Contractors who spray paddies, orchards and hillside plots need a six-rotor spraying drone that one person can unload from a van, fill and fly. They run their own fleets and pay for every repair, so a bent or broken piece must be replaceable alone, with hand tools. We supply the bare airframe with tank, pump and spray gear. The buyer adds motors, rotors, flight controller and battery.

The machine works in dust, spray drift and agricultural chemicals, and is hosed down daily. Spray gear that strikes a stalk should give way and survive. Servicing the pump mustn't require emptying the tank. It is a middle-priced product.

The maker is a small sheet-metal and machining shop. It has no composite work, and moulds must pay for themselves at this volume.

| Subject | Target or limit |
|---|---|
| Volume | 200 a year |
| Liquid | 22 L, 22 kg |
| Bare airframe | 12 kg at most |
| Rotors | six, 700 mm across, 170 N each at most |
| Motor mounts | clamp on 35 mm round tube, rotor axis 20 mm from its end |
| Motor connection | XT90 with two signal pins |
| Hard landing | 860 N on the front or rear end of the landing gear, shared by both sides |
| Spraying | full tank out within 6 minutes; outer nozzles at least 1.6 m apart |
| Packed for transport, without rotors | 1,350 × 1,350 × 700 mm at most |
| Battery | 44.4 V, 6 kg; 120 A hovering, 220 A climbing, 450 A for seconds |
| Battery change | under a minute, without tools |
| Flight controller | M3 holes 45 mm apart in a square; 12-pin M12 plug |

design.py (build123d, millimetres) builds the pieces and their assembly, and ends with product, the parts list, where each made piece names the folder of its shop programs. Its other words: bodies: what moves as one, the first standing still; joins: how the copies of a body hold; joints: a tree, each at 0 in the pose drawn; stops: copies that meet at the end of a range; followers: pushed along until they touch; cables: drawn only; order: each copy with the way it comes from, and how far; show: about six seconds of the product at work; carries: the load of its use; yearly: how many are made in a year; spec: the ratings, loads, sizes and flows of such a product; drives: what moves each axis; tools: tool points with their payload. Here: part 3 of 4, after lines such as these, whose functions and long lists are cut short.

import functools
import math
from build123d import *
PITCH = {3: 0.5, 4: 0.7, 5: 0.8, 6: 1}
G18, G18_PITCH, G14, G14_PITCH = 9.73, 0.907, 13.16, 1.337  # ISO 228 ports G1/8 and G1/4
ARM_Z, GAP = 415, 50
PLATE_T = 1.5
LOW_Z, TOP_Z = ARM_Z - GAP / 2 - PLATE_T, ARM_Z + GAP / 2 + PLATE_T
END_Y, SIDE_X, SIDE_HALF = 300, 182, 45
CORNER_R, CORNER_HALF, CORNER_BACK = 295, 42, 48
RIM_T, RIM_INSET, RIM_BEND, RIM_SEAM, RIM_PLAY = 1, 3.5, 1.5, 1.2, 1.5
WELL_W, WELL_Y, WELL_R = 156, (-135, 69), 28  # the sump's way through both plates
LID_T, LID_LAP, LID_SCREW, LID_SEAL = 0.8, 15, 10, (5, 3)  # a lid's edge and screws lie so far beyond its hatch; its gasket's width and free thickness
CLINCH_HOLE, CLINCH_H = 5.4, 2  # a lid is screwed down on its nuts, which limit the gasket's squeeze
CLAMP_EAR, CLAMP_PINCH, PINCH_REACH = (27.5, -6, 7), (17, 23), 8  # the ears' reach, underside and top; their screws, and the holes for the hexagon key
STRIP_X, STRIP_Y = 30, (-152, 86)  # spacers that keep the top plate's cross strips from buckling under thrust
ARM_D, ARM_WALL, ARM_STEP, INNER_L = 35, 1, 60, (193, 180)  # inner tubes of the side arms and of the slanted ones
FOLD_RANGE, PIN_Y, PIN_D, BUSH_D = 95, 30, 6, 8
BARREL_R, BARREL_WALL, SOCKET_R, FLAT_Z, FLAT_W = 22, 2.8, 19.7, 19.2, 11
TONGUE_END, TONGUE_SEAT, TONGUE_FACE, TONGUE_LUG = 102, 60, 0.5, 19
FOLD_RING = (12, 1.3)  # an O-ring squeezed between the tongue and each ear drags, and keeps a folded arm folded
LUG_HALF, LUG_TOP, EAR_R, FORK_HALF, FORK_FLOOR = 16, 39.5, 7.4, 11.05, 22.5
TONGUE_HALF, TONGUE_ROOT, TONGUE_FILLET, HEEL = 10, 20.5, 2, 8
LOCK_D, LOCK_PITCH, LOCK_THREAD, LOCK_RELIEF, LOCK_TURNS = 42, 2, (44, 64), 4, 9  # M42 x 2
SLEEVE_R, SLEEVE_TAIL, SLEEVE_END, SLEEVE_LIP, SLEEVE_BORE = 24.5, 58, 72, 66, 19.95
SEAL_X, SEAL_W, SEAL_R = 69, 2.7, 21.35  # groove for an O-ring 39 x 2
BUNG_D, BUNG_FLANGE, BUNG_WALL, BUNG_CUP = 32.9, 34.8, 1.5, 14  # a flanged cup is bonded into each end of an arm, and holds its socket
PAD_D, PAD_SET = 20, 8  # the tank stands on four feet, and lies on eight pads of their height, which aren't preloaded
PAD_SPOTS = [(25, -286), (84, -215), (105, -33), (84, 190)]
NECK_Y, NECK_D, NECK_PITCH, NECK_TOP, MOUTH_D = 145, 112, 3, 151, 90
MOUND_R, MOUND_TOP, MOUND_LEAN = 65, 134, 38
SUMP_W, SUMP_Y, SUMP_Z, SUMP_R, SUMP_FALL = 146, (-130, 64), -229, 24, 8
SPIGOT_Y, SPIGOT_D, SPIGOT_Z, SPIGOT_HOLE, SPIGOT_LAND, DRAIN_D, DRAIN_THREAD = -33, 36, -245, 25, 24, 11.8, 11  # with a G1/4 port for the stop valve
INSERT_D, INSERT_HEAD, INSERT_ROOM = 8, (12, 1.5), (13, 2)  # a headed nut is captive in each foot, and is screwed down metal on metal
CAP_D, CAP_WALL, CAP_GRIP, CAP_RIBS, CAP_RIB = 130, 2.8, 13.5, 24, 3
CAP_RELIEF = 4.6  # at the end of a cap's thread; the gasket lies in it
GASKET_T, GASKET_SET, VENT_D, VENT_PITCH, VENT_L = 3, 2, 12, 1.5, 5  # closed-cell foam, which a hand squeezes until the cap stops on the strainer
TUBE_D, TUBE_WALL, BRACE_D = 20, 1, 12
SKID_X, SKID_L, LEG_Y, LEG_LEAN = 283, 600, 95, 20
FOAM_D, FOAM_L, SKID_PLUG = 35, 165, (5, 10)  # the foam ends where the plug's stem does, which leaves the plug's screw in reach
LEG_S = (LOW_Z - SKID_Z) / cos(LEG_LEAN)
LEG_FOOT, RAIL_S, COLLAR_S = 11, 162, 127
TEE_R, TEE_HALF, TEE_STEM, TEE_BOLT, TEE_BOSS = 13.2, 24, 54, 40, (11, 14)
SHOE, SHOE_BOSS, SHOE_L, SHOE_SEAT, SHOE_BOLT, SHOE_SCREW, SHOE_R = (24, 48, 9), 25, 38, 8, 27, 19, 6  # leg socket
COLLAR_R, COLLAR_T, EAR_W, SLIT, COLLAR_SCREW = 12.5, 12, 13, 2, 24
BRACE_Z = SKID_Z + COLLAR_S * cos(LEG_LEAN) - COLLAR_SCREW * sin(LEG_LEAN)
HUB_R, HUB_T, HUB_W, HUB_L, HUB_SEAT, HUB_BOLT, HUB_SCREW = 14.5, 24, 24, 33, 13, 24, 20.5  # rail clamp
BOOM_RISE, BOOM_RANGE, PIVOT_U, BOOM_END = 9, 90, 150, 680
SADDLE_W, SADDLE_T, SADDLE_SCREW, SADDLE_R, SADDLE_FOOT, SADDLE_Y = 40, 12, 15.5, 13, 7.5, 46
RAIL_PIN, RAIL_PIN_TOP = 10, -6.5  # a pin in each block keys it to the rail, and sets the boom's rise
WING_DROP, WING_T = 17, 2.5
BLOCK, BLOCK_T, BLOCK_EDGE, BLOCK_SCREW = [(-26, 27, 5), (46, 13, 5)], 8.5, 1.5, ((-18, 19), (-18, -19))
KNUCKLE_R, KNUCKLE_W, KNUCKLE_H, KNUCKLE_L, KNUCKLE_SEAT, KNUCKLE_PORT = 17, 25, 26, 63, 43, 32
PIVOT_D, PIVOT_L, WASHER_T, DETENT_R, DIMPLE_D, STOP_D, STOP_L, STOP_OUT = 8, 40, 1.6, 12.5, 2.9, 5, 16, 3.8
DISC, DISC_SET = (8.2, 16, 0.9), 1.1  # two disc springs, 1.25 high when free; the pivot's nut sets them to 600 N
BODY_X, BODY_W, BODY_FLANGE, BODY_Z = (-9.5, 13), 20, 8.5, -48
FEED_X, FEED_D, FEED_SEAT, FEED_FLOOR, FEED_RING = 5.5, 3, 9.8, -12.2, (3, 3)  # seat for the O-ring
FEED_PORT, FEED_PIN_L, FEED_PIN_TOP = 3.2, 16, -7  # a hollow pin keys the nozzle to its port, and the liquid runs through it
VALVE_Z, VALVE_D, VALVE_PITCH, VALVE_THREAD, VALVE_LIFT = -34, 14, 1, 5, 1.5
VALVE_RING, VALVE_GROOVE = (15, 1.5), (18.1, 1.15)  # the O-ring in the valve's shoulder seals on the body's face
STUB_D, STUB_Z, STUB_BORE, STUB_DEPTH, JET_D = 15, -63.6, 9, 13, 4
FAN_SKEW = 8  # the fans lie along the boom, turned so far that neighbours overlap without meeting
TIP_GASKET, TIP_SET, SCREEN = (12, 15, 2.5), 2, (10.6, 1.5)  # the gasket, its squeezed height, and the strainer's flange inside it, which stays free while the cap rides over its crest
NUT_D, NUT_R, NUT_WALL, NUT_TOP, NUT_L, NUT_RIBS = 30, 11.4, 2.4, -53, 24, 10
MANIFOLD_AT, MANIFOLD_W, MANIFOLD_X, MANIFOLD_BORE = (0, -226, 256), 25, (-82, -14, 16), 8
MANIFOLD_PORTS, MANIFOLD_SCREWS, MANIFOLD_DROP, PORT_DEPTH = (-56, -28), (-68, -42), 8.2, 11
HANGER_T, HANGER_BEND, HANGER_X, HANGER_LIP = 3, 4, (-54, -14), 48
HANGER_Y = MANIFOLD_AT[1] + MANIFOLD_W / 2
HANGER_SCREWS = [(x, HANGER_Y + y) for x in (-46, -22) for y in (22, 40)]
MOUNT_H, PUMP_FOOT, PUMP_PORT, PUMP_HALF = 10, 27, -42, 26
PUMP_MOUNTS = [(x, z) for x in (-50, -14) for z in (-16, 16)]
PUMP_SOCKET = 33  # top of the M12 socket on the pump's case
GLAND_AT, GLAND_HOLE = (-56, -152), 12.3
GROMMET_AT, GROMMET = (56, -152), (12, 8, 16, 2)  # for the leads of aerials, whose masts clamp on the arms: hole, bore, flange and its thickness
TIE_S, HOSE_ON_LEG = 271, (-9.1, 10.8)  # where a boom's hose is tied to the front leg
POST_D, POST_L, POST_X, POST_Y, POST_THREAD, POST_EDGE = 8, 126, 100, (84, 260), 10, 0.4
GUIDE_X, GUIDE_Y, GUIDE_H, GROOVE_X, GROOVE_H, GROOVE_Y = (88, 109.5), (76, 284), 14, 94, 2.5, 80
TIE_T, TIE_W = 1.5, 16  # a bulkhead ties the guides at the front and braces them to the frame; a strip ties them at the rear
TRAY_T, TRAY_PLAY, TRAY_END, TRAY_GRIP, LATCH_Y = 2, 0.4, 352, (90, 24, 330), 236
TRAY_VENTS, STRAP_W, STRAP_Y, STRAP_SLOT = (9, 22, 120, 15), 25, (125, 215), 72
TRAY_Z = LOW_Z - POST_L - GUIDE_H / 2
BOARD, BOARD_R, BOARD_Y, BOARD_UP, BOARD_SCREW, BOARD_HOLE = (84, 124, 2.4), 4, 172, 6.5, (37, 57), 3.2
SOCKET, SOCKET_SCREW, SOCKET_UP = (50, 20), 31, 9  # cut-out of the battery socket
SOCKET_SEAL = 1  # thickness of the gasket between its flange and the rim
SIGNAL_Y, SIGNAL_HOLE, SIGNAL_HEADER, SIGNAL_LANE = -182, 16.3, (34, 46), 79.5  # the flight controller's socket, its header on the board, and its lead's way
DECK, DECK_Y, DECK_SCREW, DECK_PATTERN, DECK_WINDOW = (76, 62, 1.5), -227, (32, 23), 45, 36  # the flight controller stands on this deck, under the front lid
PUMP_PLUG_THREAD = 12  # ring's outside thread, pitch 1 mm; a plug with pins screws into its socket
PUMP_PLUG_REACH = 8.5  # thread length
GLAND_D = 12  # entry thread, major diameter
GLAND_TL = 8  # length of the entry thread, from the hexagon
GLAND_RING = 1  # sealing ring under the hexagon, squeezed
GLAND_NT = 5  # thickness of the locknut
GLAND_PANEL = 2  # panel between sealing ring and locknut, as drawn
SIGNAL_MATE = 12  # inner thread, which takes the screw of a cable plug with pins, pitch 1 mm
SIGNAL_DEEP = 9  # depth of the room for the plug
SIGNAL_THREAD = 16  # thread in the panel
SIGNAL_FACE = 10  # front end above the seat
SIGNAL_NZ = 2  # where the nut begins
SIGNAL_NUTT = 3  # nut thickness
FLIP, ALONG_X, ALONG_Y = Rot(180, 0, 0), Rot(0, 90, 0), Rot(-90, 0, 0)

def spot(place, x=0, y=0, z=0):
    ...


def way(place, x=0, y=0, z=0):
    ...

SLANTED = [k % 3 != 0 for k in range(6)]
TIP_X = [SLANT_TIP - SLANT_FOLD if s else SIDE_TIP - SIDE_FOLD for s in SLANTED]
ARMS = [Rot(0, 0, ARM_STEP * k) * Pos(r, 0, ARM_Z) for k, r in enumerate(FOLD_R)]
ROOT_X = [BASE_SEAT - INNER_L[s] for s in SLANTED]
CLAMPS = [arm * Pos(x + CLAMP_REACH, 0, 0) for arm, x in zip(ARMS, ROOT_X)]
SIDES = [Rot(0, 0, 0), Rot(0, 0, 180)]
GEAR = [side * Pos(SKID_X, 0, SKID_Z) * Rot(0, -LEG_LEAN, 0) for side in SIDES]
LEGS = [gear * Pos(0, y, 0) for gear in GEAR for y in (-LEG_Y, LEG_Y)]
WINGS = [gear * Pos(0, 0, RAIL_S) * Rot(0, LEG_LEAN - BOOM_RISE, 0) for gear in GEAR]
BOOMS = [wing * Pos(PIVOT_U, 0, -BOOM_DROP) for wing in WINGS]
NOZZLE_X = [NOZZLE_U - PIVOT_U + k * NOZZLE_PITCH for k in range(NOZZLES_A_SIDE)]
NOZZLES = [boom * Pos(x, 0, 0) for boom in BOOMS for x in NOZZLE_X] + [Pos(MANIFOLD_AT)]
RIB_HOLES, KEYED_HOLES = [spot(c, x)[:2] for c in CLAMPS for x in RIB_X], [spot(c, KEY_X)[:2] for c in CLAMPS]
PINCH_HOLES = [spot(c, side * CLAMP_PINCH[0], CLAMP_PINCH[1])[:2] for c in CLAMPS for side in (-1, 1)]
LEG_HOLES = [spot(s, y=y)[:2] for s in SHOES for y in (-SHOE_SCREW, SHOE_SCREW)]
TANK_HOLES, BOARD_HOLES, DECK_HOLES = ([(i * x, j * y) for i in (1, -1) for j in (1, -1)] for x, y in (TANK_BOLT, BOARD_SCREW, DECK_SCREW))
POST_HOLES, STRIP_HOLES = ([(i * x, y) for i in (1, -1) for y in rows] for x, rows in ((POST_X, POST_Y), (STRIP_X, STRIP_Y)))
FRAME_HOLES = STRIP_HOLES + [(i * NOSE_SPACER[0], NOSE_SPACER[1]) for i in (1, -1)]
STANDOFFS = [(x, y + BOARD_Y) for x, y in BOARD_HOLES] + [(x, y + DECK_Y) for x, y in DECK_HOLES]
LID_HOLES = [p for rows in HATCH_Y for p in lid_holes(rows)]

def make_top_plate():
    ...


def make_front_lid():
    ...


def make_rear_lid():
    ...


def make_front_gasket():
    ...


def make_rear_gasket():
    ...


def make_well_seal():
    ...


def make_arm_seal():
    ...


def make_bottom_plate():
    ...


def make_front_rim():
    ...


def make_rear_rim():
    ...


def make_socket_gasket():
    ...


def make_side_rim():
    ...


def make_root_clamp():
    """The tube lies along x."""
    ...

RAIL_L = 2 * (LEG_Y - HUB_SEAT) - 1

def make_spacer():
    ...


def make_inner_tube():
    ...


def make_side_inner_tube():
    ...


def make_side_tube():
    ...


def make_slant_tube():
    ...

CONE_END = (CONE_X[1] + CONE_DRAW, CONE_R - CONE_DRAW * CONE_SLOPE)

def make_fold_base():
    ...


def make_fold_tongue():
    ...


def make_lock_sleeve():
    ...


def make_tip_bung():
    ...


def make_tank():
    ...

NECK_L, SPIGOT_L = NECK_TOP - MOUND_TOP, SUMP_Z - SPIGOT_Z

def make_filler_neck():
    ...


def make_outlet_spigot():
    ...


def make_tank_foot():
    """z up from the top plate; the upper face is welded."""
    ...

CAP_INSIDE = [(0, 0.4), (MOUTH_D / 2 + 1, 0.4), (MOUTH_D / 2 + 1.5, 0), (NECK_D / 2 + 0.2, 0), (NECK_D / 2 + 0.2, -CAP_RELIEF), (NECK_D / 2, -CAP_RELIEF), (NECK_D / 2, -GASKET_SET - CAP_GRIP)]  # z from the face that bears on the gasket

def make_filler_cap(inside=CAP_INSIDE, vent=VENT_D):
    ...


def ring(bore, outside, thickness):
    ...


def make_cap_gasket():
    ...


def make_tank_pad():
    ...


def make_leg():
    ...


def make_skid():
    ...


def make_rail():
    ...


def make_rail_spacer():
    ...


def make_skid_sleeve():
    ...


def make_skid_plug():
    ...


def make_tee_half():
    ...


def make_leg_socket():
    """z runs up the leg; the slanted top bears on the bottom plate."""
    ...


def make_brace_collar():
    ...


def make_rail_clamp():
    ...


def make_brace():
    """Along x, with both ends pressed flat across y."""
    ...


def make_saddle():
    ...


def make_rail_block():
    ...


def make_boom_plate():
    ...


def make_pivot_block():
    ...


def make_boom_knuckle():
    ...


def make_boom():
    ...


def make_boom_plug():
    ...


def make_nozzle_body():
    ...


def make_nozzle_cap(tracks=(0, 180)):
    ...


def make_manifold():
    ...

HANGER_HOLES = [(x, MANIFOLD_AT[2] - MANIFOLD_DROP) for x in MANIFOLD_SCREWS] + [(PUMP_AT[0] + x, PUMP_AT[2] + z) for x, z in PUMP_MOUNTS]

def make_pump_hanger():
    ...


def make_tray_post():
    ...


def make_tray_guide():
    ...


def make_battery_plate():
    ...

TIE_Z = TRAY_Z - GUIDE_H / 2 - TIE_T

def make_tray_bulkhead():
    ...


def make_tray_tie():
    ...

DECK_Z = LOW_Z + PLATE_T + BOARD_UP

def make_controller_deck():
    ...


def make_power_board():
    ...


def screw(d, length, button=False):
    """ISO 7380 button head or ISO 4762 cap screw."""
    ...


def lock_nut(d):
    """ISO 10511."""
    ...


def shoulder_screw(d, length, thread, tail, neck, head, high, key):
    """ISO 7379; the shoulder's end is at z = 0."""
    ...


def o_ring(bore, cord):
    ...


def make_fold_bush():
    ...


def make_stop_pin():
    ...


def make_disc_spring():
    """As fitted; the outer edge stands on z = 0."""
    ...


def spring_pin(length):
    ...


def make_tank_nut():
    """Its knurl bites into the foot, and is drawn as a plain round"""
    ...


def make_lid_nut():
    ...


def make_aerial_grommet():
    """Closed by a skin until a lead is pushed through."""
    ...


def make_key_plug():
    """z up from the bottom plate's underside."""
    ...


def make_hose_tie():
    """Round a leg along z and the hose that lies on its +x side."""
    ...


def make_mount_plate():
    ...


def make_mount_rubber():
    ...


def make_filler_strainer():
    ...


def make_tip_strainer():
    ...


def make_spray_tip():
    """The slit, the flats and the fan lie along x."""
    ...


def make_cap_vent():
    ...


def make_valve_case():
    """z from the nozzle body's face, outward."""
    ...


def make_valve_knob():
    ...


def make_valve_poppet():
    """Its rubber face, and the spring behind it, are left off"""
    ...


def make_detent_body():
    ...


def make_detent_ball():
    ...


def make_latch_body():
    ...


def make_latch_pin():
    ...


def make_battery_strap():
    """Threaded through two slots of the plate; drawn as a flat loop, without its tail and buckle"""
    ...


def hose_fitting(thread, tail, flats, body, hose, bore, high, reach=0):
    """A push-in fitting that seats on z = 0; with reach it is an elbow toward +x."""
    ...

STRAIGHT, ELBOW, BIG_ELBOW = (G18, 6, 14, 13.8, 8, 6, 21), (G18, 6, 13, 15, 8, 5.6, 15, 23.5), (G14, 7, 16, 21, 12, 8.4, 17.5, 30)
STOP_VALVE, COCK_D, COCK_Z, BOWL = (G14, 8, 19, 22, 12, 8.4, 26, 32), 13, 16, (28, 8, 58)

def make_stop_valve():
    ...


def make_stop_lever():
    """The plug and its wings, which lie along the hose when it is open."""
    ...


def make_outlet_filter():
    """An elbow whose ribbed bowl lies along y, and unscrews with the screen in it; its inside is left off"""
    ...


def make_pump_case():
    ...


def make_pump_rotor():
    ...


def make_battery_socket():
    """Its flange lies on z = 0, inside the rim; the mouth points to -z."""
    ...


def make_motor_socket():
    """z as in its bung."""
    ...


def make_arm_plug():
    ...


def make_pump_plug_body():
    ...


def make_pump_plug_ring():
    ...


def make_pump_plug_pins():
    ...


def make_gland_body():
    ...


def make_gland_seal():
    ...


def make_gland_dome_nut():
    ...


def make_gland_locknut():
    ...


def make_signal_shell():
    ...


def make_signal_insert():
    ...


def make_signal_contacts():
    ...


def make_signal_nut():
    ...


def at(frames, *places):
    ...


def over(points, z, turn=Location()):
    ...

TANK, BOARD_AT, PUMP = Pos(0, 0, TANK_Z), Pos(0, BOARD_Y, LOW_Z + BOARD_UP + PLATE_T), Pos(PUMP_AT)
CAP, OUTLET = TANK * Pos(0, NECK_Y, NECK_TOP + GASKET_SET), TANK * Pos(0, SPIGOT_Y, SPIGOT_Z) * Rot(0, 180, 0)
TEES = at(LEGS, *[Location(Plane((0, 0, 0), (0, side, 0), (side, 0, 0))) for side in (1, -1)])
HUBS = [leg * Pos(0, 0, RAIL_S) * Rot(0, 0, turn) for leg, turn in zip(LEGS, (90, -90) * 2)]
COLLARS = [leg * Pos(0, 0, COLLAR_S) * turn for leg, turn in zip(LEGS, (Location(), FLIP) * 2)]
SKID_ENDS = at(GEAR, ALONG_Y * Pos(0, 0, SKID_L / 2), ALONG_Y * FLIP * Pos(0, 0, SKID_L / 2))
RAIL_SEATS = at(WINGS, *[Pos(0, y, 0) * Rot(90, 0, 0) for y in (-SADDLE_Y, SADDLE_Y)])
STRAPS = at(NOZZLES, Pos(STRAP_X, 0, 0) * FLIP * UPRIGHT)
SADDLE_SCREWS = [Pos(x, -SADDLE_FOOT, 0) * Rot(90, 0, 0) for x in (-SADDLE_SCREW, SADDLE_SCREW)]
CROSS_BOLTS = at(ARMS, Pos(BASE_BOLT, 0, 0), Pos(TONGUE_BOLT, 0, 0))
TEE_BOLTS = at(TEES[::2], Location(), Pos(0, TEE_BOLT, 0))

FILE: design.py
SHOE_BOLTS = at(LEGS, Pos(0, 0, LEG_S - SHOE_BOLT) * ALONG_X)
RAIL_BOLTS = at(GEAR, *[Pos(0, side * (LEG_Y - HUB_BOLT), RAIL_S) * ALONG_X for side in (-1, 1)])
MOUNTS = [PUMP * Pos(x, -PUMP_FOOT - MOUNT_H, z) * ALONG_Y for x, z in PUMP_MOUNTS]
MANIFOLD, VALVES = Pos(MANIFOLD_AT), at(NOZZLES, Pos(BODY_X[1], 0, VALVE_Z) * ALONG_X)
DETENTS = at(BOOMS, Pos(DETENT_R, 0, KNUCKLE_H / 2 + 0.3) * FLIP)
LATCH = Pos(-GUIDE_X[1], LATCH_Y, TRAY_Z) * Rot(0, -90, 0)
MAIN_SOCKET = Pos(0, END_Y - RIM_INSET - RIM_T / 2 - SOCKET_SEAL, ARM_Z + SOCKET_UP) * Rot(90, 0, 0)
TIPS = [arm * Pos(x, 0, 0) * Rot(0, -90, 0) for arm, x in zip(ARMS, TIP_X)]
ROOTS = [arm * Pos(x - BUNG_WALL, 0, 0) * ALONG_X for arm, x in zip(ARMS, ROOT_X)]
FANS, LID_Z = at(NOZZLES, Rot(0, 0, FAN_SKEW)), TOP_Z + CLINCH_H
UNDER_KNUCKLE, DISC_JOINT = FLIP * Pos(0, 0, KNUCKLE_H / 2), Pos(0, 0, WASHER_T + DISC_SET)
HOSE_LEGS, GLAND = [LEGS[0], LEGS[3]], Pos(*GLAND_AT, LOW_Z) * FLIP
PUMP_PLUG, SIGNAL = PUMP * Pos(0, 0, PUMP_SOCKET - PUMP_PLUG_REACH), Pos(DECK[0] / 2, SIGNAL_Y, ARM_Z) * Rot(0, -90, 0)
TRAY = Pos(0, 0, TRAY_Z - (GROOVE_H - TRAY_T) / 2)

AT = {
    "Bottom plate": [Pos(0, 0, LOW_Z)],
    "Top plate": [Pos(0, 0, TOP_Z - PLATE_T)],
    "Lid nut": over(LID_HOLES, TOP_Z),
    **{name: [Pos(0, 0, LID_Z)] for name in ("Front lid", "Rear lid")},
    **{name: [Pos(0, 0, LID_Z - LID_SEAL[1])] for name in ("Front gasket", "Rear gasket")},
    "Lid screw, thread lock": over(LID_HOLES, LID_Z + LID_T),
    "Well seal": [Pos(0, sum(WELL_Y) / 2, z) for z in (LOW_Z + PLATE_T, TOP_Z)],
    "Arm seal": [Rot(0, 0, ARM_STEP * k) * Pos((CORNER_R if s else SIDE_X) - RIM_INSET + RIM_T / 2, 0, ARM_Z) * ALONG_X for k, s in enumerate(SLANTED)],
    "Front rim": [Pos(0, 0, ARM_Z) * SIDES[1]],
    "Rear rim": [Pos(0, 0, ARM_Z)],
    "Side rim": at([Pos(0, 0, ARM_Z)], *SIDES),
    "Root clamp": CLAMPS,
    "Foot screw, thread lock": over([p for p in RIB_HOLES if p not in KEYED_HOLES], LOW_Z, FLIP),
    "Key screw, thread lock": over(KEYED_HOLES, LOW_Z, FLIP),
    "Clamp screw, thread lock": over(PINCH_HOLES, ARM_Z + CLAMP_EAR[1], FLIP),
    "Crown screw, thread lock": over(RIB_HOLES, TOP_Z),
    "Spacer": over(FRAME_HOLES + POST_HOLES + LEG_HOLES + TANK_HOLES, LOW_Z + PLATE_T),
    "Frame bolt": over(FRAME_HOLES, TOP_Z),
    "Frame nut": [Pos(x, y, LOW_Z - TIE_T * (y == STRIP_Y[1])) * FLIP for x, y in FRAME_HOLES],
    "Side inner tube": at(ARMS[::3], Pos(ROOT_X[0], 0, 0) * ALONG_X),
    "Inner tube": at([arm for arm, s in zip(ARMS, SLANTED) if s], Pos(ROOT_X[1], 0, 0) * ALONG_X),
    "Fold base": ARMS,
    "Fold tongue": ARMS,
    "Lock sleeve": ARMS,
    "Lock seal": at(ARMS, Pos(SEAL_X, 0, 0) * ALONG_X),
    "Fold bush": at(ARMS, Pos(0, PIN_Y, TONGUE_HALF), Pos(0, PIN_Y, -TONGUE_HALF) * FLIP),
    "Fold ring": at(ARMS, *[Pos(0, PIN_Y, side * (TONGUE_HALF + FORK_HALF) / 2) for side in (1, -1)]),
    "Fold pin": at(ARMS, Pos(0, PIN_Y, LUG_HALF - 30)),
    "Fold nut": at(ARMS, Pos(0, PIN_Y, -LUG_HALF) * FLIP),
    "Side tube": at(ARMS[::3], Pos(TONGUE_SEAT, 0, 0) * ALONG_X),
    "Slant tube": at([arm for arm, s in zip(ARMS, SLANTED) if s], Pos(TONGUE_SEAT, 0, 0) * ALONG_X),
    "Tube bolt": at(CROSS_BOLTS, Pos(0, 0, FLAT_Z)),
    "Tube nut": at(CROSS_BOLTS, FLIP * Pos(0, 0, FLAT_Z)),
    **{name: ROOTS for name in ("Root bung", "Root socket", "Arm plug")},
    "Tip bung": TIPS,
    "Motor socket": TIPS,
    "Tank": [TANK],
    "Filler neck": [TANK * Pos(0, NECK_Y, MOUND_TOP)],
    "Outlet spigot": [TANK * Pos(0, SPIGOT_Y, SUMP_Z) * FLIP],
    **{name: over(TANK_HOLES, TOP_Z) for name in ("Tank foot", "Tank nut")},
    "Tank pad": over([(side * x, y) for x, y in PAD_SPOTS for side in (1, -1)], TOP_Z),
    "Tank screw, thread lock": over(TANK_HOLES, LOW_Z, FLIP),
    "Filler cap": [CAP],
    "Cap gasket": [CAP * Pos(0, 0, -GASKET_T)],
    "Cap vent": [CAP * Pos(0, 0, VENT_L)],
    "Filler strainer": [CAP * Pos(0, 0, -GASKET_SET)],
    **{name: [OUTLET] for name in ("Stop valve", "Stop lever")},
    "Outlet filter": [PUMP * Pos(PUMP_PORT, 0, -PUMP_HALF) * Rot(0, 0, 90) * FLIP],
    "Leg socket": at(LEGS, Pos(0, 0, LEG_S)),
    "Socket screw, thread lock": over(LEG_HOLES, TOP_Z),
    "Leg": at(LEGS, Pos(0, 0, LEG_FOOT)),
    "Leg bolt": at(SHOE_BOLTS, Pos(0, 0, SHOE[0] / 2)),
    "Leg nut": at(SHOE_BOLTS, FLIP * Pos(0, 0, SHOE[0] / 2)),
    "Tee half": TEES,
    "Tee bolt": at(TEE_BOLTS, Pos(0, 0, TEE_BOSS[1])),
    "Tee nut": at(TEE_BOLTS, FLIP * Pos(0, 0, TEE_BOSS[1])),
    "Skid": at(GEAR, Pos(0, -SKID_L / 2, 0) * ALONG_Y),
    "Skid sleeve": at(SKID_ENDS, Pos(0, 0, -SKID_PLUG[1] - FOAM_L)),
    "Skid screw, thread lock": at(SKID_ENDS, Pos(TUBE_D / 2, 0, -SKID_PLUG[1] / 2) * ALONG_X),
    "Skid plug": SKID_ENDS,
    "Brace collar": COLLARS,
    "Brace": at(SIDES, Pos(0, EAR_W / 2 + TUBE_WALL - LEG_Y, BRACE_Z)),
    "Collar screw, thread lock": at(COLLARS, Pos(-COLLAR_SCREW, EAR_W / 2 + 2 * TUBE_WALL, 0) * ALONG_Y),
    "Rail clamp": HUBS,
    "Rail spacer": at(LEGS, Pos(0, 0, COLLAR_S + COLLAR_T / 2)),
    "Pinch screw, thread lock": at(HUBS, Pos(-HUB_SCREW, EAR_W / 2, 0) * ALONG_Y),
    "Rail": at(GEAR, Pos(0, -RAIL_L / 2, RAIL_S) * ALONG_Y),
    "Rail bolt": at(RAIL_BOLTS, Pos(0, 0, HUB_W / 2)),
    "Rail nut": at(RAIL_BOLTS, FLIP * Pos(0, 0, HUB_W / 2)),
    "Rail block": RAIL_SEATS,
    "Rail pin": at(RAIL_SEATS, Pos(0, RAIL_PIN_TOP - RAIL_PIN, 0) * ALONG_Y),
    "Rail saddle": at(RAIL_SEATS, FLIP),
    "Saddle screw, thread lock": at(at(RAIL_SEATS, FLIP), *SADDLE_SCREWS),
    "Plate screw, thread lock": at(RAIL_SEATS, *[Pos(x, -WING_DROP - WING_T, 0) * Rot(90, 0, 0) for x in (-SADDLE_SCREW, SADDLE_SCREW)]),
    "Boom plate": [wing * Pos(0, 0, -WING_DROP - WING_T / 2) * turn for wing, turn in zip(WINGS, (Location(), FLIP))],
    "Pivot block": at(WINGS, Pos(PIVOT_U, 0, -WING_DROP)),
    "Block screw, thread lock": at(WINGS, *[Pos(PIVOT_U + u, y, -WING_DROP - WING_T) * FLIP for u, y in BLOCK_SCREW]),
    "Boom knuckle": BOOMS,
    "Boom pivot": at(BOOMS, UNDER_KNUCKLE * DISC_JOINT * Pos(0, 0, DISC_SET - PIVOT_L)),
    "Pivot nut": at(WINGS, Pos(PIVOT_U, 0, BLOCK_T - WING_DROP)),
    "Friction washer": at(BOOMS, Pos(0, 0, KNUCKLE_H / 2)),
    "Thrust washer": at(BOOMS, UNDER_KNUCKLE),
    "Disc spring": at(BOOMS, UNDER_KNUCKLE * DISC_JOINT * FLIP, UNDER_KNUCKLE * DISC_JOINT),
    "Stop pin": at(BOOMS, Pos(-DETENT_R, 0, KNUCKLE_H / 2 + STOP_OUT - STOP_L)),
    "Detent body": DETENTS,
    "Detent ball": DETENTS,
    "Boom": at(BOOMS, Pos(KNUCKLE_SEAT, 0, 0) * ALONG_X),
    "Boom plug": at(BOOMS, Pos(BOOM_END - PIVOT_U, 0, 0) * ALONG_X),
    "Nozzle body": NOZZLES,
    "Nozzle saddle": STRAPS,
    "Nozzle screw, thread lock": at(STRAPS, *SADDLE_SCREWS),
    "Nozzle seal": at(NOZZLES, Pos(FEED_X, 0, FEED_FLOOR + FEED_RING[1] / 2)),
    "Feed pin": at(NOZZLES, Pos(FEED_X, 0, FEED_PIN_TOP - FEED_PIN_L)),
    "Valve case": VALVES,
    "Valve knob": VALVES,
    "Valve seal": at(VALVES, Pos(0, 0, VALVE_GROOVE[1] / 2)),
    "Valve poppet": VALVES,
    "Tip strainer": at(NOZZLES, Pos(0, 0, STUB_Z - TIP_SET + SCREEN[1]) * FLIP),
    "Tip gasket": at(NOZZLES, Pos(0, 0, STUB_Z - TIP_SET)),
    "Spray tip": at(FANS, Pos(0, 0, STUB_Z - TIP_SET) * FLIP),
    "Nozzle cap": at(FANS, Pos(0, 0, NUT_TOP) * FLIP),
    "Pump hanger": [Location()],
    "Hanger screw": over(HANGER_SCREWS, LOW_Z + PLATE_T),
    "Hanger nut": over(HANGER_SCREWS, LOW_Z - HANGER_T, FLIP),
    "Manifold": [MANIFOLD],
    "Manifold screw, thread lock": [Pos(x, HANGER_Y + HANGER_T, z) * ALONG_Y for x, z in HANGER_HOLES[:2]],
    "Pump case": [PUMP],
    "Pump rotor": [PUMP],
    **{name: [PUMP_PLUG] for name in ("Pump plug", "Plug ring", "Plug pins")},
    "Mount plate": at(MOUNTS, Location(), Pos(0, 0, MOUNT_H) * FLIP),
    "Mount rubber": MOUNTS,
    "Mount nut": at(MOUNTS, FLIP * Pos(0, 0, HANGER_T)),
    "Delivery elbow": at(BOOMS, Pos(KNUCKLE_PORT, 0, -KNUCKLE_H / 2) * Rot(0, 180, 0)) + [PUMP * Pos(PUMP_PORT, 0, PUMP_HALF) * SIDES[1]],
    "Hose fitting": at([MANIFOLD], Pos(MANIFOLD_X[0], 0, 0) * Rot(0, -90, 0), *[Pos(x, 0, MANIFOLD_W / 2) for x in MANIFOLD_PORTS]),
    "Tray post": over(POST_HOLES, LOW_Z - POST_L / 2),
    "Post screw, thread lock": over(POST_HOLES, TOP_Z),
    "Tray guide": [Pos(0, 0, TRAY_Z), Pos(0, 0, TRAY_Z) * Rot(0, 180, 0)],
    "Tray bulkhead": [Location()],
    "Tray tie": [Pos(0, POST_Y[1], TIE_Z)],
    "Guide screw, thread lock": over(POST_HOLES, TIE_Z, FLIP),
    "Battery plate": [TRAY],
    "Battery strap": [TRAY * Pos(0, y, 0) for y in STRAP_Y],
    "Latch body": [LATCH],
    "Latch pin": [LATCH],
    "Power board": [BOARD_AT],
    "Board standoff": over(STANDOFFS, LOW_Z),
    "Board screw, thread lock": [BOARD_AT * Pos(x, y, BOARD[2]) for x, y in BOARD_HOLES],
    "Controller deck": [Pos(0, DECK_Y, DECK_Z)],
    "Deck screw, thread lock": over(STANDOFFS[4:], DECK_Z + DECK[2]),
    "Aerial grommet": over([GROMMET_AT], LOW_Z),
    "Key plug": over(PINCH_HOLES, LOW_Z),
    "Battery socket": [MAIN_SOCKET],
    "Socket gasket": [MAIN_SOCKET * Pos(0, 0, -SOCKET_SEAL)],
    "Panel screw, thread lock": at([MAIN_SOCKET], *[Pos(x, 0, -RIM_T - SOCKET_SEAL) * FLIP for x in (-SOCKET_SCREW, SOCKET_SCREW)]),
    **{name: [SIGNAL] for name in ("Signal socket", "Signal insert", "Signal contacts")},
    "Signal nut": [SIGNAL * Pos(0, 0, DECK[2] - SIGNAL_NZ)],
    **{name: [GLAND] for name in ("Cable gland", "Gland seal", "Gland dome")},
    "Gland nut": [GLAND * Pos(0, 0, GLAND_PANEL - PLATE_T)],
    "Hose tie": [leg * Pos(0, 0, TIE_S) * Rot(0, 0, side * math.degrees(math.atan2(*HOSE_ON_LEG[::-1]))) for leg, side in zip(HOSE_LEGS, (1, -1))],
}


def copies(name, piece):
    return [place * piece for place in AT[name]]


if __name__ == "__main__":
    nut, saddle = lock_nut(4), make_saddle()
    button = {length: screw(4, length, button=True) for length in (6, 8, 10, 12, 16, 25, 30, 35)}
    assembly = Compound(children=[
        *copies("Bottom plate", make_bottom_plate()),  # Bottom plate
        *copies("Top plate", make_top_plate()),  # Top plate
        *copies("Lid nut", make_lid_nut()),  # Lid nut
        *copies("Front lid", make_front_lid()),  # Front lid
        *copies("Rear lid", make_rear_lid()),  # Rear lid
        *copies("Front gasket", make_front_gasket()),  # Front gasket
        *copies("Rear gasket", make_rear_gasket()),  # Rear gasket
        *copies("Lid screw, thread lock", button[6]),  # Lid screw, thread lock
        *copies("Well seal", make_well_seal()),  # Well seal
        *copies("Arm seal", make_arm_seal()),  # Arm seal
        *copies("Front rim", make_front_rim()),  # Front rim
        *copies("Rear rim", make_rear_rim()),  # Rear rim
        *copies("Side rim", make_side_rim()),  # Side rim
        *copies("Root clamp", make_root_clamp()),  # Root clamp
        *copies("Foot screw, thread lock", button[8]),  # Foot screw, thread lock
        *copies("Key screw, thread lock", button[12]),  # Key screw, thread lock
        *copies("Clamp screw, thread lock", screw(4, 12)),  # Clamp screw, thread lock
        *copies("Crown screw, thread lock", button[8]),  # Crown screw, thread lock
        *copies("Spacer", make_spacer()),  # Spacer
        *copies("Frame bolt", screw(4, 65)),  # Frame bolt
        *copies("Frame nut", nut),  # Frame nut
        *copies("Side inner tube", make_side_inner_tube()),  # Side inner tube
        *copies("Inner tube", make_inner_tube()),  # Inner tube
        *copies("Fold base", make_fold_base()),  # Fold base
        *copies("Fold tongue", make_fold_tongue()),  # Fold tongue
        *copies("Lock sleeve", make_lock_sleeve()),  # Lock sleeve
        *copies("Lock seal", o_ring(39, 2)),  # Lock seal
        *copies("Fold bush", make_fold_bush()),  # Fold bush
        *copies("Fold ring", o_ring(*FOLD_RING)),  # Fold ring

        *copies("Fold pin", shoulder_screw(PIN_D, 30, 5, 9.5, 2.4, 10, 4.5, 3)),  # Fold pin
        *copies("Fold nut", lock_nut(5)),  # Fold nut
        *copies("Side tube", make_side_tube()),  # Side tube
        *copies("Slant tube", make_slant_tube()),  # Slant tube
        *copies("Tube bolt", screw(4, 45)),  # Tube bolt
        *copies("Tube nut", nut),  # Tube nut
        *copies("Root bung", make_tip_bung()),  # Root bung
        *copies("Tip bung", make_tip_bung()),  # Tip bung
        *copies("Motor socket", make_motor_socket()),  # Motor socket
        *copies("Root socket", make_motor_socket()),  # Root socket
        *copies("Arm plug", make_arm_plug()),  # Arm plug
        *copies("Tank", make_tank()),  # Tank
        *copies("Filler neck", make_filler_neck()),  # Filler neck
        *copies("Outlet spigot", make_outlet_spigot()),  # Outlet spigot
        *copies("Tank foot", make_tank_foot()),  # Tank foot
        *copies("Tank nut", make_tank_nut()),  # Tank nut
        *copies("Tank pad", make_tank_pad()),  # Tank pad
        *copies("Tank screw, thread lock", screw(5, 60)),  # Tank screw, thread lock
        *copies("Filler cap", make_filler_cap()),  # Filler cap
        *copies("Cap gasket", make_cap_gasket()),  # Cap gasket
        *copies("Cap vent", make_cap_vent()),  # Cap vent
        *copies("Filler strainer", make_filler_strainer()),  # Filler strainer
        *copies("Stop valve", make_stop_valve()),  # Stop valve
        *copies("Stop lever", make_stop_lever()),  # Stop lever
        *copies("Outlet filter", make_outlet_filter()),  # Outlet filter
        *copies("Leg socket", make_leg_socket()),  # Leg socket
        *copies("Socket screw, thread lock", screw(4, 60)),  # Socket screw, thread lock
        *copies("Leg", make_leg()),  # Leg
        *copies("Leg bolt", button[30]),  # Leg bolt
        *copies("Leg nut", nut),  # Leg nut
        *copies("Tee half", make_tee_half()),  # Tee half
        *copies("Tee bolt", button[35]),  # Tee bolt
        *copies("Tee nut", nut),  # Tee nut
        *copies("Skid", make_skid()),  # Skid
        *copies("Skid sleeve", make_skid_sleeve()),  # Skid sleeve
        *copies("Skid plug", make_skid_plug()),  # Skid plug
        *copies("Skid screw, thread lock", button[8]),  # Skid screw, thread lock
        *copies("Brace collar", make_brace_collar()),  # Brace collar
        *copies("Brace", make_brace()),  # Brace
        *copies("Collar screw, thread lock", button[16]),  # Collar screw, thread lock
        *copies("Rail clamp", make_rail_clamp()),  # Rail clamp
        *copies("Rail spacer", make_rail_spacer()),  # Rail spacer
        *copies("Pinch screw, thread lock", button[12]),  # Pinch screw, thread lock
        *copies("Rail", make_rail()),  # Rail
        *copies("Rail bolt", button[30]),  # Rail bolt
        *copies("Rail nut", nut),  # Rail nut
        *copies("Rail block", make_rail_block()),  # Rail block
        *copies("Rail pin", spring_pin(RAIL_PIN)),  # Rail pin
        *copies("Rail saddle", saddle),  # Rail saddle
        *copies("Saddle screw, thread lock", button[16]),  # Saddle screw, thread lock
        *copies("Plate screw, thread lock", button[10]),  # Plate screw, thread lock
        *copies("Boom plate", make_boom_plate()),  # Boom plate
        *copies("Pivot block", make_pivot_block()),  # Pivot block
        *copies("Block screw, thread lock", button[10]),  # Block screw, thread lock
        *copies("Boom knuckle", make_boom_knuckle()),  # Boom knuckle
        *copies("Boom pivot", shoulder_screw(PIVOT_D, PIVOT_L, 6, 11, 2.6, 13, 5.5, 4)),  # Boom pivot
        *copies("Pivot nut", lock_nut(6)),  # Pivot nut
        *copies("Friction washer", ring(8.4, 16, WASHER_T)),  # Friction washer
        *copies("Thrust washer", ring(8.4, 16, WASHER_T)),  # Thrust washer
        *copies("Disc spring", make_disc_spring()),  # Disc spring
        *copies("Stop pin", make_stop_pin()),  # Stop pin
        *copies("Detent body", make_detent_body()),  # Detent body
        *copies("Detent ball", make_detent_ball()),  # Detent ball
        *copies("Boom", make_boom()),  # Boom
        *copies("Boom plug", make_boom_plug()),  # Boom plug
        *copies("Nozzle body", make_nozzle_body()),  # Nozzle body
        *copies("Nozzle saddle", saddle),  # Nozzle saddle
        *copies("Nozzle screw, thread lock", button[16]),  # Nozzle screw, thread lock
        *copies("Nozzle seal", o_ring(*FEED_RING)),  # Nozzle seal
        *copies("Feed pin", spring_pin(FEED_PIN_L)),  # Feed pin
        *copies("Valve case", make_valve_case()),  # Valve case
        *copies("Valve knob", make_valve_knob()),  # Valve knob
        *copies("Valve seal", o_ring(*VALVE_RING)),  # Valve seal
        *copies("Valve poppet", make_valve_poppet()),  # Valve poppet
        *copies("Tip strainer", make_tip_strainer()),  # Tip strainer
        *copies("Tip gasket", ring(*TIP_GASKET)),  # Tip gasket
        *copies("Spray tip", make_spray_tip()),  # Spray tip
        *copies("Nozzle cap", make_nozzle_cap()),  # Nozzle cap
        *copies("Pump hanger", make_pump_hanger()),  # Pump hanger
        *copies("Hanger screw", button[12]),  # Hanger screw
        *copies("Hanger nut", nut),  # Hanger nut
        *copies("Manifold", make_manifold()),  # Manifold
        *copies("Manifold screw, thread lock", button[12]),  # Manifold screw, thread lock
        *copies("Pump case", make_pump_case()),  # Pump case
        *copies("Pump rotor", make_pump_rotor()),  # Pump rotor
        *copies("Pump plug", make_pump_plug_body()),  # Pump plug
        *copies("Plug ring", make_pump_plug_ring()),  # Plug ring
        *copies("Plug pins", make_pump_plug_pins()),  # Plug pins
        *copies("Mount plate", make_mount_plate()),  # Mount plate
        *copies("Mount rubber", make_mount_rubber()),  # Mount rubber
        *copies("Mount nut", nut),  # Mount nut
        *copies("Delivery elbow", hose_fitting(*ELBOW)),  # Delivery elbow
        *copies("Hose fitting", hose_fitting(*STRAIGHT)),  # Hose fitting
        *copies("Tray post", make_tray_post()),  # Tray post
        *copies("Post screw, thread lock", screw(4, 60)),  # Post screw, thread lock
        *copies("Tray guide", make_tray_guide()),  # Tray guide
        *copies("Tray bulkhead", make_tray_bulkhead()),  # Tray bulkhead
        *copies("Tray tie", make_tray_tie()),  # Tray tie
        *copies("Guide screw, thread lock", button[25]),  # Guide screw, thread lock
        *copies("Battery plate", make_battery_plate()),  # Battery plate
        *copies("Battery strap", make_battery_strap()),  # Battery strap
        *copies("Latch body", make_latch_body()),  # Latch body
        *copies("Latch pin", make_latch_pin()),  # Latch pin
        *copies("Power board", make_power_board()),  # Power board
        *copies("Board standoff", ring(3, 4.2, BOARD_UP + PLATE_T)),  # Board standoff
        *copies("Board screw, thread lock", screw(3, 6, button=True)),  # Board screw, thread lock
        *copies("Controller deck", make_controller_deck()),  # Controller deck
        *copies("Deck screw, thread lock", screw(3, 6, button=True)),  # Deck screw, thread lock
        *copies("Aerial grommet", make_aerial_grommet()),  # Aerial grommet
        *copies("Key plug", make_key_plug()),  # Key plug
        *copies("Battery socket", make_battery_socket()),  # Battery socket
        *copies("Socket gasket", make_socket_gasket()),  # Socket gasket
        *copies("Panel screw, thread lock", screw(3, 6, button=True)),  # Panel screw, thread lock
        *copies("Signal socket", make_signal_shell()),  # Signal socket
        *copies("Signal insert", make_signal_insert()),  # Signal insert
        *copies("Signal contacts", make_signal_contacts()),  # Signal contacts
        *copies("Signal nut", make_signal_nut()),  # Signal nut
        *copies("Cable gland", make_gland_body()),  # Cable gland
        *copies("Gland seal", make_gland_seal()),  # Gland seal
        *copies("Gland dome", make_gland_dome_nut()),  # Gland dome
        *copies("Gland nut", make_gland_locknut()),  # Gland nut
        *copies("Hose tie", make_hose_tie()),  # Hose tie
    ])


# The product

def c(name, *numbers):
    """The names of a piece's copies: those numbered from 0, or all."""
    return [f"{name}-{k + 1}" for k in numbers or range(len(AT[name]))]


def one(name, k=0):
    return c(name, k)[0]


def share(names, k, of):
    """Of each piece, the copies that belong to the k-th of so many like groups."""
    return [copy for name in names for n in [len(AT[name]) // of] for copy in c(name)[k * n:(k + 1) * n]]


def made(folder, material="aluminium 6061-T6", finish="#242426 anodised aluminium", **more):
    return {"folder": folder, "material": material, "finish": finish, **more}


def unit(name, material, finish, grams, *threads, **more):
    return {"bought": name, "material": material, "finish": finish, "grams": grams, **({"threads": list(threads)} if threads else {}), **more}


def standard(size):
    return {"bought": size, "material": "stainless steel 304", "finish": "stainless steel"}


def thread(male, d, pitch, start, end):
    start, end = ((0, 0, p) if isinstance(p, (int, float)) else p for p in (start, end))
    return {"male": male, "d": d, "pitch": pitch, "from": list(start), "to": list(end)}


BRIGHT, BLACK, YELLOW, RED = "aluminium", "#242426 plastic", "#e2bc14 plastic", "#b01e28 plastic"
PUMP_NAME = "brushless diaphragm pump 48 V 60 W, 5 L/min at 3.5 bar, sensorless outrunner motor with its controller"
VALVE_NAME = "anti-drip check valve M14x1, spring-loaded poppet with FKM face, opens at 0.5 bar"
STOP_NAME = "angle stop valve G1/4, 12 mm push-in, quarter turn, swivelling, 10 bar, PP with FKM seats, with its seal"
XT90 = "XT90 (2+2) keyed {} with two signal pins, 500 V, 45 A, 90 A peak"
DETENT_NAME, LATCH_NAME = "ball plunger M6 x 14, slot, stainless, 7 to 14 N, with locking patch", "index plunger M8x1, pin 4, travel 4, no rest position"
MOUNT_NAME, PLUG_NAME = "rubber buffer mount 10 x 10 M4, two studs 10 mm", "circular cable plug M12 A, 3 pins, straight, 250 V, 4 A"
SIGNAL_NAME, GLAND_NAME = "circular connector M12 A, 12 pins, panel, rear mount, 30 V, 1.5 A", "cable gland M12 x 1.5, cable 3.5 to 7 mm, nylon, IP68"
STANDARD = {
    "ISO4762 M4x12": ["Clamp screw, thread lock"],
    "ISO4762 M4x45": ["Tube bolt"],
    "ISO4762 M4x60": ["Socket screw, thread lock", "Post screw, thread lock"],
    "ISO4762 M4x65": ["Frame bolt"],
    "ISO4762 M5x60": ["Tank screw, thread lock"],
    "ISO7380 M3x6": ["Board screw, thread lock", "Deck screw, thread lock", "Panel screw, thread lock"],
    "ISO7380 M4x6": ["Lid screw, thread lock"],
    "ISO7380 M4x8": ["Crown screw, thread lock", "Foot screw, thread lock", "Skid screw, thread lock"],
    "ISO7380 M4x10": ["Plate screw, thread lock", "Block screw, thread lock"],
    "ISO7380 M4x12": ["Key screw, thread lock", "Pinch screw, thread lock", "Hanger screw", "Manifold screw, thread lock"],
    "ISO7380 M4x16": ["Collar screw, thread lock", "Nozzle screw, thread lock", "Saddle screw, thread lock"],
    "ISO7380 M4x25": ["Guide screw, thread lock"],
    "ISO7380 M4x30": ["Leg bolt", "Rail bolt"],
    "ISO7380 M4x35": ["Tee bolt"],
    "ISO10511 M4": ["Frame nut", "Tube nut", "Leg nut", "Tee nut", "Rail nut", "Hanger nut", "Mount nut"],
    "ISO7040 M5": ["Fold nut"],
    "ISO7040 M6": ["Pivot nut"],
    "ISO7089 M8": ["Thrust washer"],
}
PIECES = {
    "Bottom plate": made("bottom_plate", "aluminium 7075-T6"),
    "Top plate": made("top_plate", "aluminium 7075-T6"),
    "Front lid": made("front_lid", "aluminium 5052-H32"),
    "Rear lid": made("rear_lid", "aluminium 5052-H32"),
    "Front gasket": made("front_gasket", "foam", "black foam"),  # all foam seals are closed-cell EPDM
    "Rear gasket": made("rear_gasket", "foam", "black foam"),
    "Well seal": made("well_seal", "foam", "black foam"),
    "Arm seal": made("arm_seal", "foam", "black foam"),
    "Front rim": made("front_rim", "aluminium 5052-H32"),
    "Rear rim": made("rear_rim", "aluminium 5052-H32"),
    "Side rim": made("side_rim", "aluminium 5052-H32"),
    "Root clamp": made("root_clamp"),
    "Spacer": made("spacer"),
    "Side inner tube": made("side_inner_tube", "aluminium 7075-T6"),
    "Inner tube": made("inner_tube", "aluminium 7075-T6"),
    "Side tube": made("side_tube", "aluminium 7075-T6"),
    "Slant tube": made("slant_tube", "aluminium 7075-T6"),
    "Fold base": made("fold_base", "aluminium 7075-T6"),
    "Fold tongue": made("fold_tongue", "aluminium 7075-T6", threads=[thread(True, LOCK_D, LOCK_PITCH, *[(x, 0, 0) for x in LOCK_THREAD])]),
    "Lock sleeve": made("lock_sleeve", "aluminium 7075-T6", threads=[thread(False, LOCK_D, LOCK_PITCH, (CONE_END[0], 0, 0), (SLEEVE_LIP - LOCK_RELIEF, 0, 0))]),
    "Tip bung": made("tip_bung", "ASA", BLACK),
    "Root bung": made("tip_bung", "ASA", BLACK),
    "Tank": made("tank", "HDPE", YELLOW),
    "Filler neck": made("filler_neck", "HDPE", YELLOW, threads=[thread(True, NECK_D, NECK_PITCH, NECK_L, NECK_L - CAP_GRIP - 2)]),
    "Outlet spigot": made("outlet_spigot", "HDPE", YELLOW),
    "Tank foot": made("tank_foot", "HDPE", YELLOW),
    "Tank pad": made("tank_pad", "rubber EPDM", "black rubber"),
    "Socket gasket": made("socket_gasket", "rubber EPDM", "black rubber"),
    "Filler cap": made("filler_cap", "PP", RED, threads=[thread(False, NECK_D, NECK_PITCH, -CAP_RELIEF, -GASKET_SET - CAP_GRIP), thread(False, VENT_D, VENT_PITCH, VENT_L, CAP_INSIDE[0][1])]),
    "Cap gasket": made("cap_gasket", "foam", "black foam"),
    "Leg socket": made("leg_socket"),
    "Leg": made("leg", "aluminium 7075-T6"),
    "Tee half": made("tee_half", "PA6-GF30", BLACK),
    "Skid": made("skid", "aluminium 7075-T6"),
    "Skid sleeve": made("skid_sleeve", "foam", "#2c2c2c foam"),
    "Skid plug": made("skid_plug", "acetal (POM)", BLACK),
    "Brace collar": made("brace_collar"),
    "Brace": made("brace", "aluminium 5052-H32"),
    "Rail clamp": made("rail_clamp", finish=BRIGHT),
    "Rail spacer": made("rail_spacer"),
    "Rail": made("rail", finish=BRIGHT),
    "Rail block": made("rail_block"),
    "Rail saddle": made("saddle"),
    "Boom plate": made("boom_plate", "aluminium 7075-T6"),
    "Pivot block": made("pivot_block"),
    "Boom knuckle": made("boom_knuckle"),
    "Boom": made("boom", finish=BRIGHT),
    "Boom plug": made("boom_plug", finish=BRIGHT),
    "Nozzle body": made("nozzle_body", "acetal (POM)", "#dcdce4 plastic"),
    "Nozzle saddle": made("saddle", finish="#6a6a6e anodised aluminium"),
    "Nozzle cap": made("nozzle_cap", "acetal (POM)", "#229a3c plastic"),
    "Pump hanger": made("pump_hanger", "aluminium 5052-H32"),
    "Manifold": made("manifold", "acetal (POM)", BLACK),
    "Tray post": made("tray_post"),
    "Tray guide": made("tray_guide", "acetal (POM)", BLACK),
    "Tray bulkhead": made("tray_bulkhead", "aluminium 5052-H32"),
    "Tray tie": made("tray_tie", "aluminium 5052-H32"),
    "Battery plate": made("battery_plate"),
    "Power board": made("power_board", "FR4", "green"),
    "Controller deck": made("controller_deck", "aluminium 5052-H32"),
    **{name: standard(size) for size, names in STANDARD.items() for name in names},
    "Lock seal": {"bought": "ORING 39x2", "material": "rubber FKM"},
    "Nozzle seal": {"bought": "ORING 3x3", "material": "rubber FKM"},
    "Valve seal": {"bought": "ORING 15x1.5", "material": "rubber FKM"},
    "Fold ring": {"bought": "ORING 12x1.3", "material": "rubber EPDM"},  # 90 Shore A, fitted dry
    "Friction washer": {"bought": "NYLON M8"},
    "Board standoff": {"bought": "STANDOFF M3x8"},  # in hardened stainless steel, which clinches into 7075
    "Lid nut": {"bought": "CLINCH M4"},  # likewise
    "Fold bush": unit("flanged composite bush 6 x 8 x 8, flange 12", "steel strip with sintered bronze and PTFE lining", "bronze", 1.8),
    "Fold pin": unit("shoulder screw 6 x 30, M5, ISO 7379, 12.9, zinc flake", "alloy steel 12.9", "zinc steel", 10.4, thread(True, 5, 0.8, -2.4, -9.5)),
    "Boom pivot": unit("shoulder screw 8 x 40, M6, ISO 7379, 12.9, zinc flake", "alloy steel 12.9", "zinc steel", 23, thread(True, 6, 1, -2.6, -11)),
    "Disc spring": unit("disc spring DIN 2093 A, 16 x 8.2 x 0.9, stainless", "stainless spring steel 301", "stainless steel", 1.05),
    "Stop pin": unit("hardened dowel pin 5 m6 x 16, ISO 8734, stainless", "stainless steel 420, hardened", "stainless steel", 2.47),
    "Feed pin": unit("slotted spring pin ISO 13337 3 x 16, light duty, stainless", "stainless spring steel 301", "stainless steel", 0.3, flexible=True),
    "Rail pin": unit("slotted spring pin ISO 13337 3 x 10, light duty, stainless", "stainless spring steel 301", "stainless steel", 0.2, flexible=True),
    "Tank nut": unit("headed knurled insert nut M5 for plastics, 8 x 7.5, head 12, stainless", "stainless steel 304", "stainless steel", 2.6, thread(False, 5, 0.8, 0, PAD_SET - INSERT_ROOM[1] + INSERT_HEAD[1])),
    "Cap vent": unit("membrane vent plug M12x1.5 with its seal, 16 L/min at 70 mbar", "PP", RED, 1.5, thread(True, VENT_D, VENT_PITCH, 0, -VENT_L)),
    "Filler strainer": unit("filler strainer basket 90 x 70, 30 mesh", "PP", "white plastic", 16),
    "Stop valve": unit(STOP_NAME, "PP", BLACK, 22, thread(True, G14, G14_PITCH, 0, -STOP_VALVE[1])),
    "Stop lever": unit(STOP_NAME, "PP", BLACK, 5),
    "Outlet filter": unit("suction strainer with screw-off bowl, 50 mesh, G1/4, 12 mm push-in, swivelling, with its seal", "PP", BLACK, 34, thread(True, G14, G14_PITCH, 0, -BIG_ELBOW[1])),
    "Tip strainer": unit("flanged tip strainer, 80 mesh", "PP", "white plastic", 0.5),
    "Tip gasket": unit("seat gasket 12 x 15 x 2.5 for quarter-turn nozzle caps, 55 Shore A", "rubber FKM", "black rubber", 0.3),
    "Spray tip": unit("flat-fan spray tip 110-015 with 8 mm flats, 0.6 L/min at 3 bar", "acetal (POM)", "#229a3c plastic", 1.4),
    "Valve case": unit(VALVE_NAME, "PP", "#e4e4ea plastic", 9, thread(True, VALVE_D, VALVE_PITCH, 0, -VALVE_THREAD)),
    "Valve knob": unit(VALVE_NAME, "PP", "#229a3c plastic", 1),
    "Valve poppet": unit(VALVE_NAME, "PP", "#e4e4ea plastic", 1),
    "Detent body": unit(DETENT_NAME, "stainless steel 304", "stainless steel", 2.4, thread(True, 6, 1, -14, 0)),
    "Detent ball": unit(DETENT_NAME, "stainless steel 420, hardened", "stainless steel", 0.2),
    "Latch body": unit(LATCH_NAME, "stainless steel 304", "stainless steel", 6, thread(True, 8, 1, -1, -15)),
    "Latch pin": unit(LATCH_NAME, "steel pin with a PA6 knob", BLACK, 6),
    "Battery strap": unit("hook-and-loop strap 25 x 750", "fabric", "black fabric", 15, flexible=True),
    "Pump case": unit(PUMP_NAME, "PA6-GF30", BLACK, 300, thread(False, G14, G14_PITCH, (PUMP_PORT, 0, -PUMP_HALF), (PUMP_PORT, 0, 9 - PUMP_HALF)),
                      thread(False, G18, G18_PITCH, (PUMP_PORT, 0, PUMP_HALF), (PUMP_PORT, 0, PUMP_HALF - 9)), thread(False, PUMP_PLUG_THREAD, 1, PUMP_SOCKET, PUMP_SOCKET - PUMP_PLUG_REACH - 0.5),
                      *[thread(False, 4, PITCH[4], (x, -PUMP_FOOT, z), (x, 12 - PUMP_FOOT, z)) for x, z in PUMP_MOUNTS]),
    "Pump rotor": unit(PUMP_NAME, "aluminium", "#6a6a6e anodised aluminium", 88),
    "Pump plug": unit(PLUG_NAME, "pa66", BLACK, 8.9),
    "Plug ring": unit(PLUG_NAME, "brass, nickel plated", "nickel", 13.5, thread(True, PUMP_PLUG_THREAD, 1, 0, PUMP_PLUG_REACH)),
    "Plug pins": unit(PLUG_NAME, "brass, gold plated", "gold", 0.31),
    "Mount plate": unit(MOUNT_NAME, "zinc steel", "zinc steel", 1.5, thread(True, 4, PITCH[4], 0, -10)),
    "Mount rubber": unit(MOUNT_NAME, "rubber, 55 shore a", "black rubber", 0.7, flexible=True),
    "Delivery elbow": unit("push-in elbow G1/8, 8 mm tube, swivelling, 10 bar, acetal, with its seal", "acetal (POM)", BLACK, 8, thread(True, G18, G18_PITCH, 0, -ELBOW[1])),
    "Hose fitting": unit("push-in fitting G1/8, 8 mm tube, straight, 10 bar, acetal, with its seal", "acetal (POM)", BLACK, 5, thread(True, G18, G18_PITCH, 0, -STRAIGHT[1])),
    "Battery socket": unit("anti-spark battery socket, panel mount, keyed against reversal, two poles of 12 mm, 60 V 250 A, 500 A for 10 s", "PA6-GF30 V0", BLACK, 70, *[thread(False, 3, PITCH[3], (x, 0, 0), (x, 0, 6)) for x in (-SOCKET_SCREW, SOCKET_SCREW)]),
    "Signal socket": unit(SIGNAL_NAME, "brass, nickel plated", "nickel", 17.1, thread(True, SIGNAL_THREAD, 1.5, 0, SIGNAL_FACE), thread(False, SIGNAL_MATE, 1, SIGNAL_FACE - SIGNAL_DEEP, SIGNAL_FACE)),
    "Signal insert": unit(SIGNAL_NAME, "pa66", BLACK, 2),
    "Signal contacts": unit(SIGNAL_NAME, "brass, gold plated", "gold", 1.58),
    "Signal nut": unit(SIGNAL_NAME, "brass, nickel plated", "nickel", 2.8, thread(False, SIGNAL_THREAD, 1.5, SIGNAL_NZ, SIGNAL_NZ + SIGNAL_NUTT)),
    **{name: unit(XT90.format("cable socket"), "PA6-GF30 V0", BLACK, 7) for name in ("Motor socket", "Root socket")},
    "Arm plug": unit(XT90.format("cable plug"), "PA6-GF30 V0", BLACK, 7),
    "Aerial grommet": unit("rubber grommet for a 12 mm hole, 12 x 8, 1.5 mm panel, closed by a skin", "rubber EPDM", "black rubber", 0.8),
    "Key plug": unit("rubber blanking plug for an 8 mm hole, 1.5 mm panel", "rubber EPDM", "black rubber", 0.3),
    "Cable gland": unit(GLAND_NAME, "pa6", BLACK, 2, thread(True, GLAND_D, 1.5, GLAND_RING, GLAND_RING - GLAND_TL)),
    "Gland seal": unit(GLAND_NAME, "rubber", "black rubber", 0.6),
    "Gland dome": unit(GLAND_NAME, "pa6", BLACK, 1.3),
    "Gland nut": unit(GLAND_NAME, "pa6", BLACK, 1, thread(False, GLAND_D, 1.5, -GLAND_PANEL, -GLAND_PANEL - GLAND_NT)),
    "Hose tie": unit("cable tie 3.6 x 140, nylon, 180 N, UV-stabilised", "pa66", BLACK, 0.71, flexible=True),
}


SIX, BOTH, SEVEN = range(6), range(2), range(len(NOZZLES))
HANDS = ("right", "left")
OUTER_TUBES = [one("Slant tube", sum(SLANTED[:k])) if SLANTED[k] else one("Side tube", k // 3) for k in SIX]
INNER_TUBES = [one("Inner tube", sum(SLANTED[:k])) if SLANTED[k] else one("Side inner tube", k // 3) for k in SIX]
NOZZLE_PARTS = ["Nozzle body", "Nozzle saddle", "Nozzle screw, thread lock", "Nozzle seal", "Feed pin", "Valve case", "Valve knob", "Valve seal", "Tip strainer", "Tip gasket", "Spray tip", "Nozzle cap"]
CARRIERS = [f"{hand} boom" for hand in HANDS for _ in NOZZLE_X] + ["frame"]
SWINGS = (BOOM_RANGE, -BOOM_RANGE)
UNLOCKED, CAP_OFF, LATCH_LIFT, SHUT = 360 * LOCK_TURNS, 360 * CAP_GRIP / NECK_PITCH, 4, 90

BODIES = {
    "frame": c("Bottom plate"),
    **{f"arm {k + 1}": [*share(["Fold tongue", "Fold bush", "Fold ring", "Tip bung", "Motor socket"], k, 6), OUTER_TUBES[k], one("Tube bolt", 2 * k + 1), one("Tube nut", 2 * k + 1)] for k in SIX},
    **{f"sleeve {k + 1}": share(["Lock sleeve", "Lock seal"], k, 6) for k in SIX},
    **{f"{hand} boom": [*share(["Boom knuckle", "Stop pin", "Boom", "Boom plug"], k, 2), one("Delivery elbow", k),
                        *[copy for n in SEVEN if CARRIERS[n] == f"{hand} boom" for copy in share(NOZZLE_PARTS, n, 7)]] for k, hand in enumerate(HANDS)},
    **{f"{hand} detent ball": c("Detent ball", k) for k, hand in enumerate(HANDS)},
    **{f"poppet {n + 1}": c("Valve poppet", n) for n in SEVEN},
    "cap": c("Filler cap") + c("Cap vent") + c("Cap gasket"),
    "pump rotor": c("Pump rotor"),
    "stop lever": c("Stop lever"),
    "latch pin": c("Latch pin"),
    "battery plate": c("Battery plate") + c("Battery strap"),
}


def pairs(first, second, how):
    """Joins the copies of two pieces in their order; the one with fewer copies serves several."""
    first, second = (c(name) if isinstance(name, str) else name for name in (first, second))
    count = max(len(first), len(second))
    return [[first[k * len(first) // count], second[k * len(second) // count], how] for k in range(count)]


JOINS = [
    *pairs("Lid nut", "Top plate", "press"), *pairs("Front gasket", "Front lid", "glue"), *pairs("Rear gasket", "Rear lid", "glue"),
    *pairs("Well seal", c("Bottom plate") + c("Top plate"), "glue"), *pairs("Tank pad", "Top plate", "glue"), *pairs("Aerial grommet", "Bottom plate", "press"),
    *pairs("Key plug", "Bottom plate", "press"), *pairs("Arm seal", c("Side rim", 0) + c("Rear rim") * 2 + c("Side rim", 1) + c("Front rim") * 2, "glue"),
    *pairs("Root clamp", INNER_TUBES, "clamp"), *pairs("Root bung", INNER_TUBES, "glue"), *pairs("Root socket", "Root bung", "glue"), *pairs("Arm plug", "Root socket", "press"),
    *pairs(INNER_TUBES, "Fold base", "glue"), *pairs(OUTER_TUBES, "Fold tongue", "glue"), *pairs("Fold bush", "Fold tongue", "press"),
    *pairs("Tip bung", OUTER_TUBES, "glue"), *pairs("Motor socket", "Tip bung", "glue"),
    *pairs("Filler neck", "Tank", "weld"), *pairs("Outlet spigot", "Tank", "weld"), *pairs("Tank foot", "Tank", "weld"),  # spun in by friction, with no filler rod
    *pairs("Tank nut", "Tank foot", "press"),
    *pairs("Cap gasket", "Filler cap", "press"), *pairs("Valve knob", "Valve case", "press"),
    *pairs("Leg", "Leg socket", "glue"), *pairs("Brace collar", "Leg", "clamp"), *pairs("Rail clamp", "Leg", "clamp"), *pairs("Rail", "Rail clamp", "glue"),
    *pairs("Skid sleeve", "Skid", "press"),
    *pairs("Rail block", "Rail", "clamp"), *pairs("Rail saddle", "Rail", "clamp"), *pairs("Rail pin", "Rail block", "press"), *pairs("Nozzle cap", "Nozzle body", "snap"),
    *pairs("Stop pin", "Boom knuckle", "press"), *pairs("Boom", "Boom knuckle", "glue"), *pairs("Boom plug", "Boom", "glue"), *pairs("Feed pin", "Nozzle body", "press"),  # the slotted pin springs against its hole and is drawn as fitted
    *[pair for name in ("Nozzle body", "Nozzle saddle") for pair in pairs(c(name)[:-1], "Boom", "clamp") + pairs(c(name)[-1:], "Manifold", "clamp")],
    *pairs("Board standoff", "Bottom plate", "press"), *pairs("Hose tie", c("Leg", 0, 3), "tie"),
    *pairs("Battery strap", "Battery plate", "tie"),  # threaded through slots and closed by its hooks
]


def joint(name, kind, on, moves, place, axis, span=None, **more):
    return {"name": name, "type": kind, "on": on, "moves": moves, "at": spot(place), "axis": way(place, *axis), **({"range": sorted(span)} if span else {}), **more}


X, Y, Z = (1, 0, 0), (0, 1, 0), (0, 0, 1)
BACK_X, BACK_Y, BACK_Z = (-1, 0, 0), (0, -1, 0), (0, 0, -1)
JOINTS = [
    *[joint(f"fold {k + 1}", "hinge", "frame", f"arm {k + 1}", ARMS[k] * Pos(0, PIN_Y), Z, (0, FOLD_RANGE), after={f"lock {k + 1}": UNLOCKED}, holds_by=[one("Fold ring", 2 * k), one("Fold base", k)]) for k in SIX],
    *[joint(f"lock {k + 1}", "screw", f"arm {k + 1}", f"sleeve {k + 1}", ARMS[k], X, (0, UNLOCKED), pitch=LOCK_PITCH, holds_by=share(["Lock seal", "Fold tongue"], k, 6)) for k in SIX],
    *[joint(f"{hand} boom fold", "hinge", "frame", f"{hand} boom", BOOMS[k], Z, (0, SWINGS[k]), holds_by=share(["Detent ball", "Boom knuckle"], k, 2)) for k, hand in enumerate(HANDS)],  # the ball marks the ends; the disc springs' friction does most of the holding
    *[joint(f"{hand} detent", "slide", "frame", f"{hand} detent ball", DETENTS[k], BACK_Z, (0, 1)) for k, hand in enumerate(HANDS)],
    *[joint(f"valve {n + 1}", "slide", CARRIERS[n], f"poppet {n + 1}", VALVES[n], Z, (0, VALVE_LIFT), holds_by="load") for n in SEVEN],  # pressure lifts it and the valve's own spring shuts it
    joint("filler cap", "screw", "frame", "cap", CAP, Z, (0, CAP_OFF), pitch=NECK_PITCH, comes_out=True, holds_by=c("Cap gasket") + c("Filler neck")),
    joint("pump", "hinge", "frame", "pump rotor", PUMP, X),
    joint("stop valve", "hinge", "frame", "stop lever", OUTLET, Z, (0, SHUT), holds_by=c("Stop lever") + c("Stop valve")),  # by the valve's own seats
    joint("latch", "slide", "frame", "latch pin", LATCH, Z, (0, LATCH_LIFT), holds_by=c("Latch pin") + c("Latch body")),  # by the plunger's own spring
    joint("battery slide", "slide", "frame", "battery plate", TRAY * Pos(0, LATCH_Y), Y, (0, GUIDE_Y[1] - GROOVE_Y), comes_out=True, after={"latch": LATCH_LIFT}, holds_by=c("Latch pin") + c("Battery plate")),
]
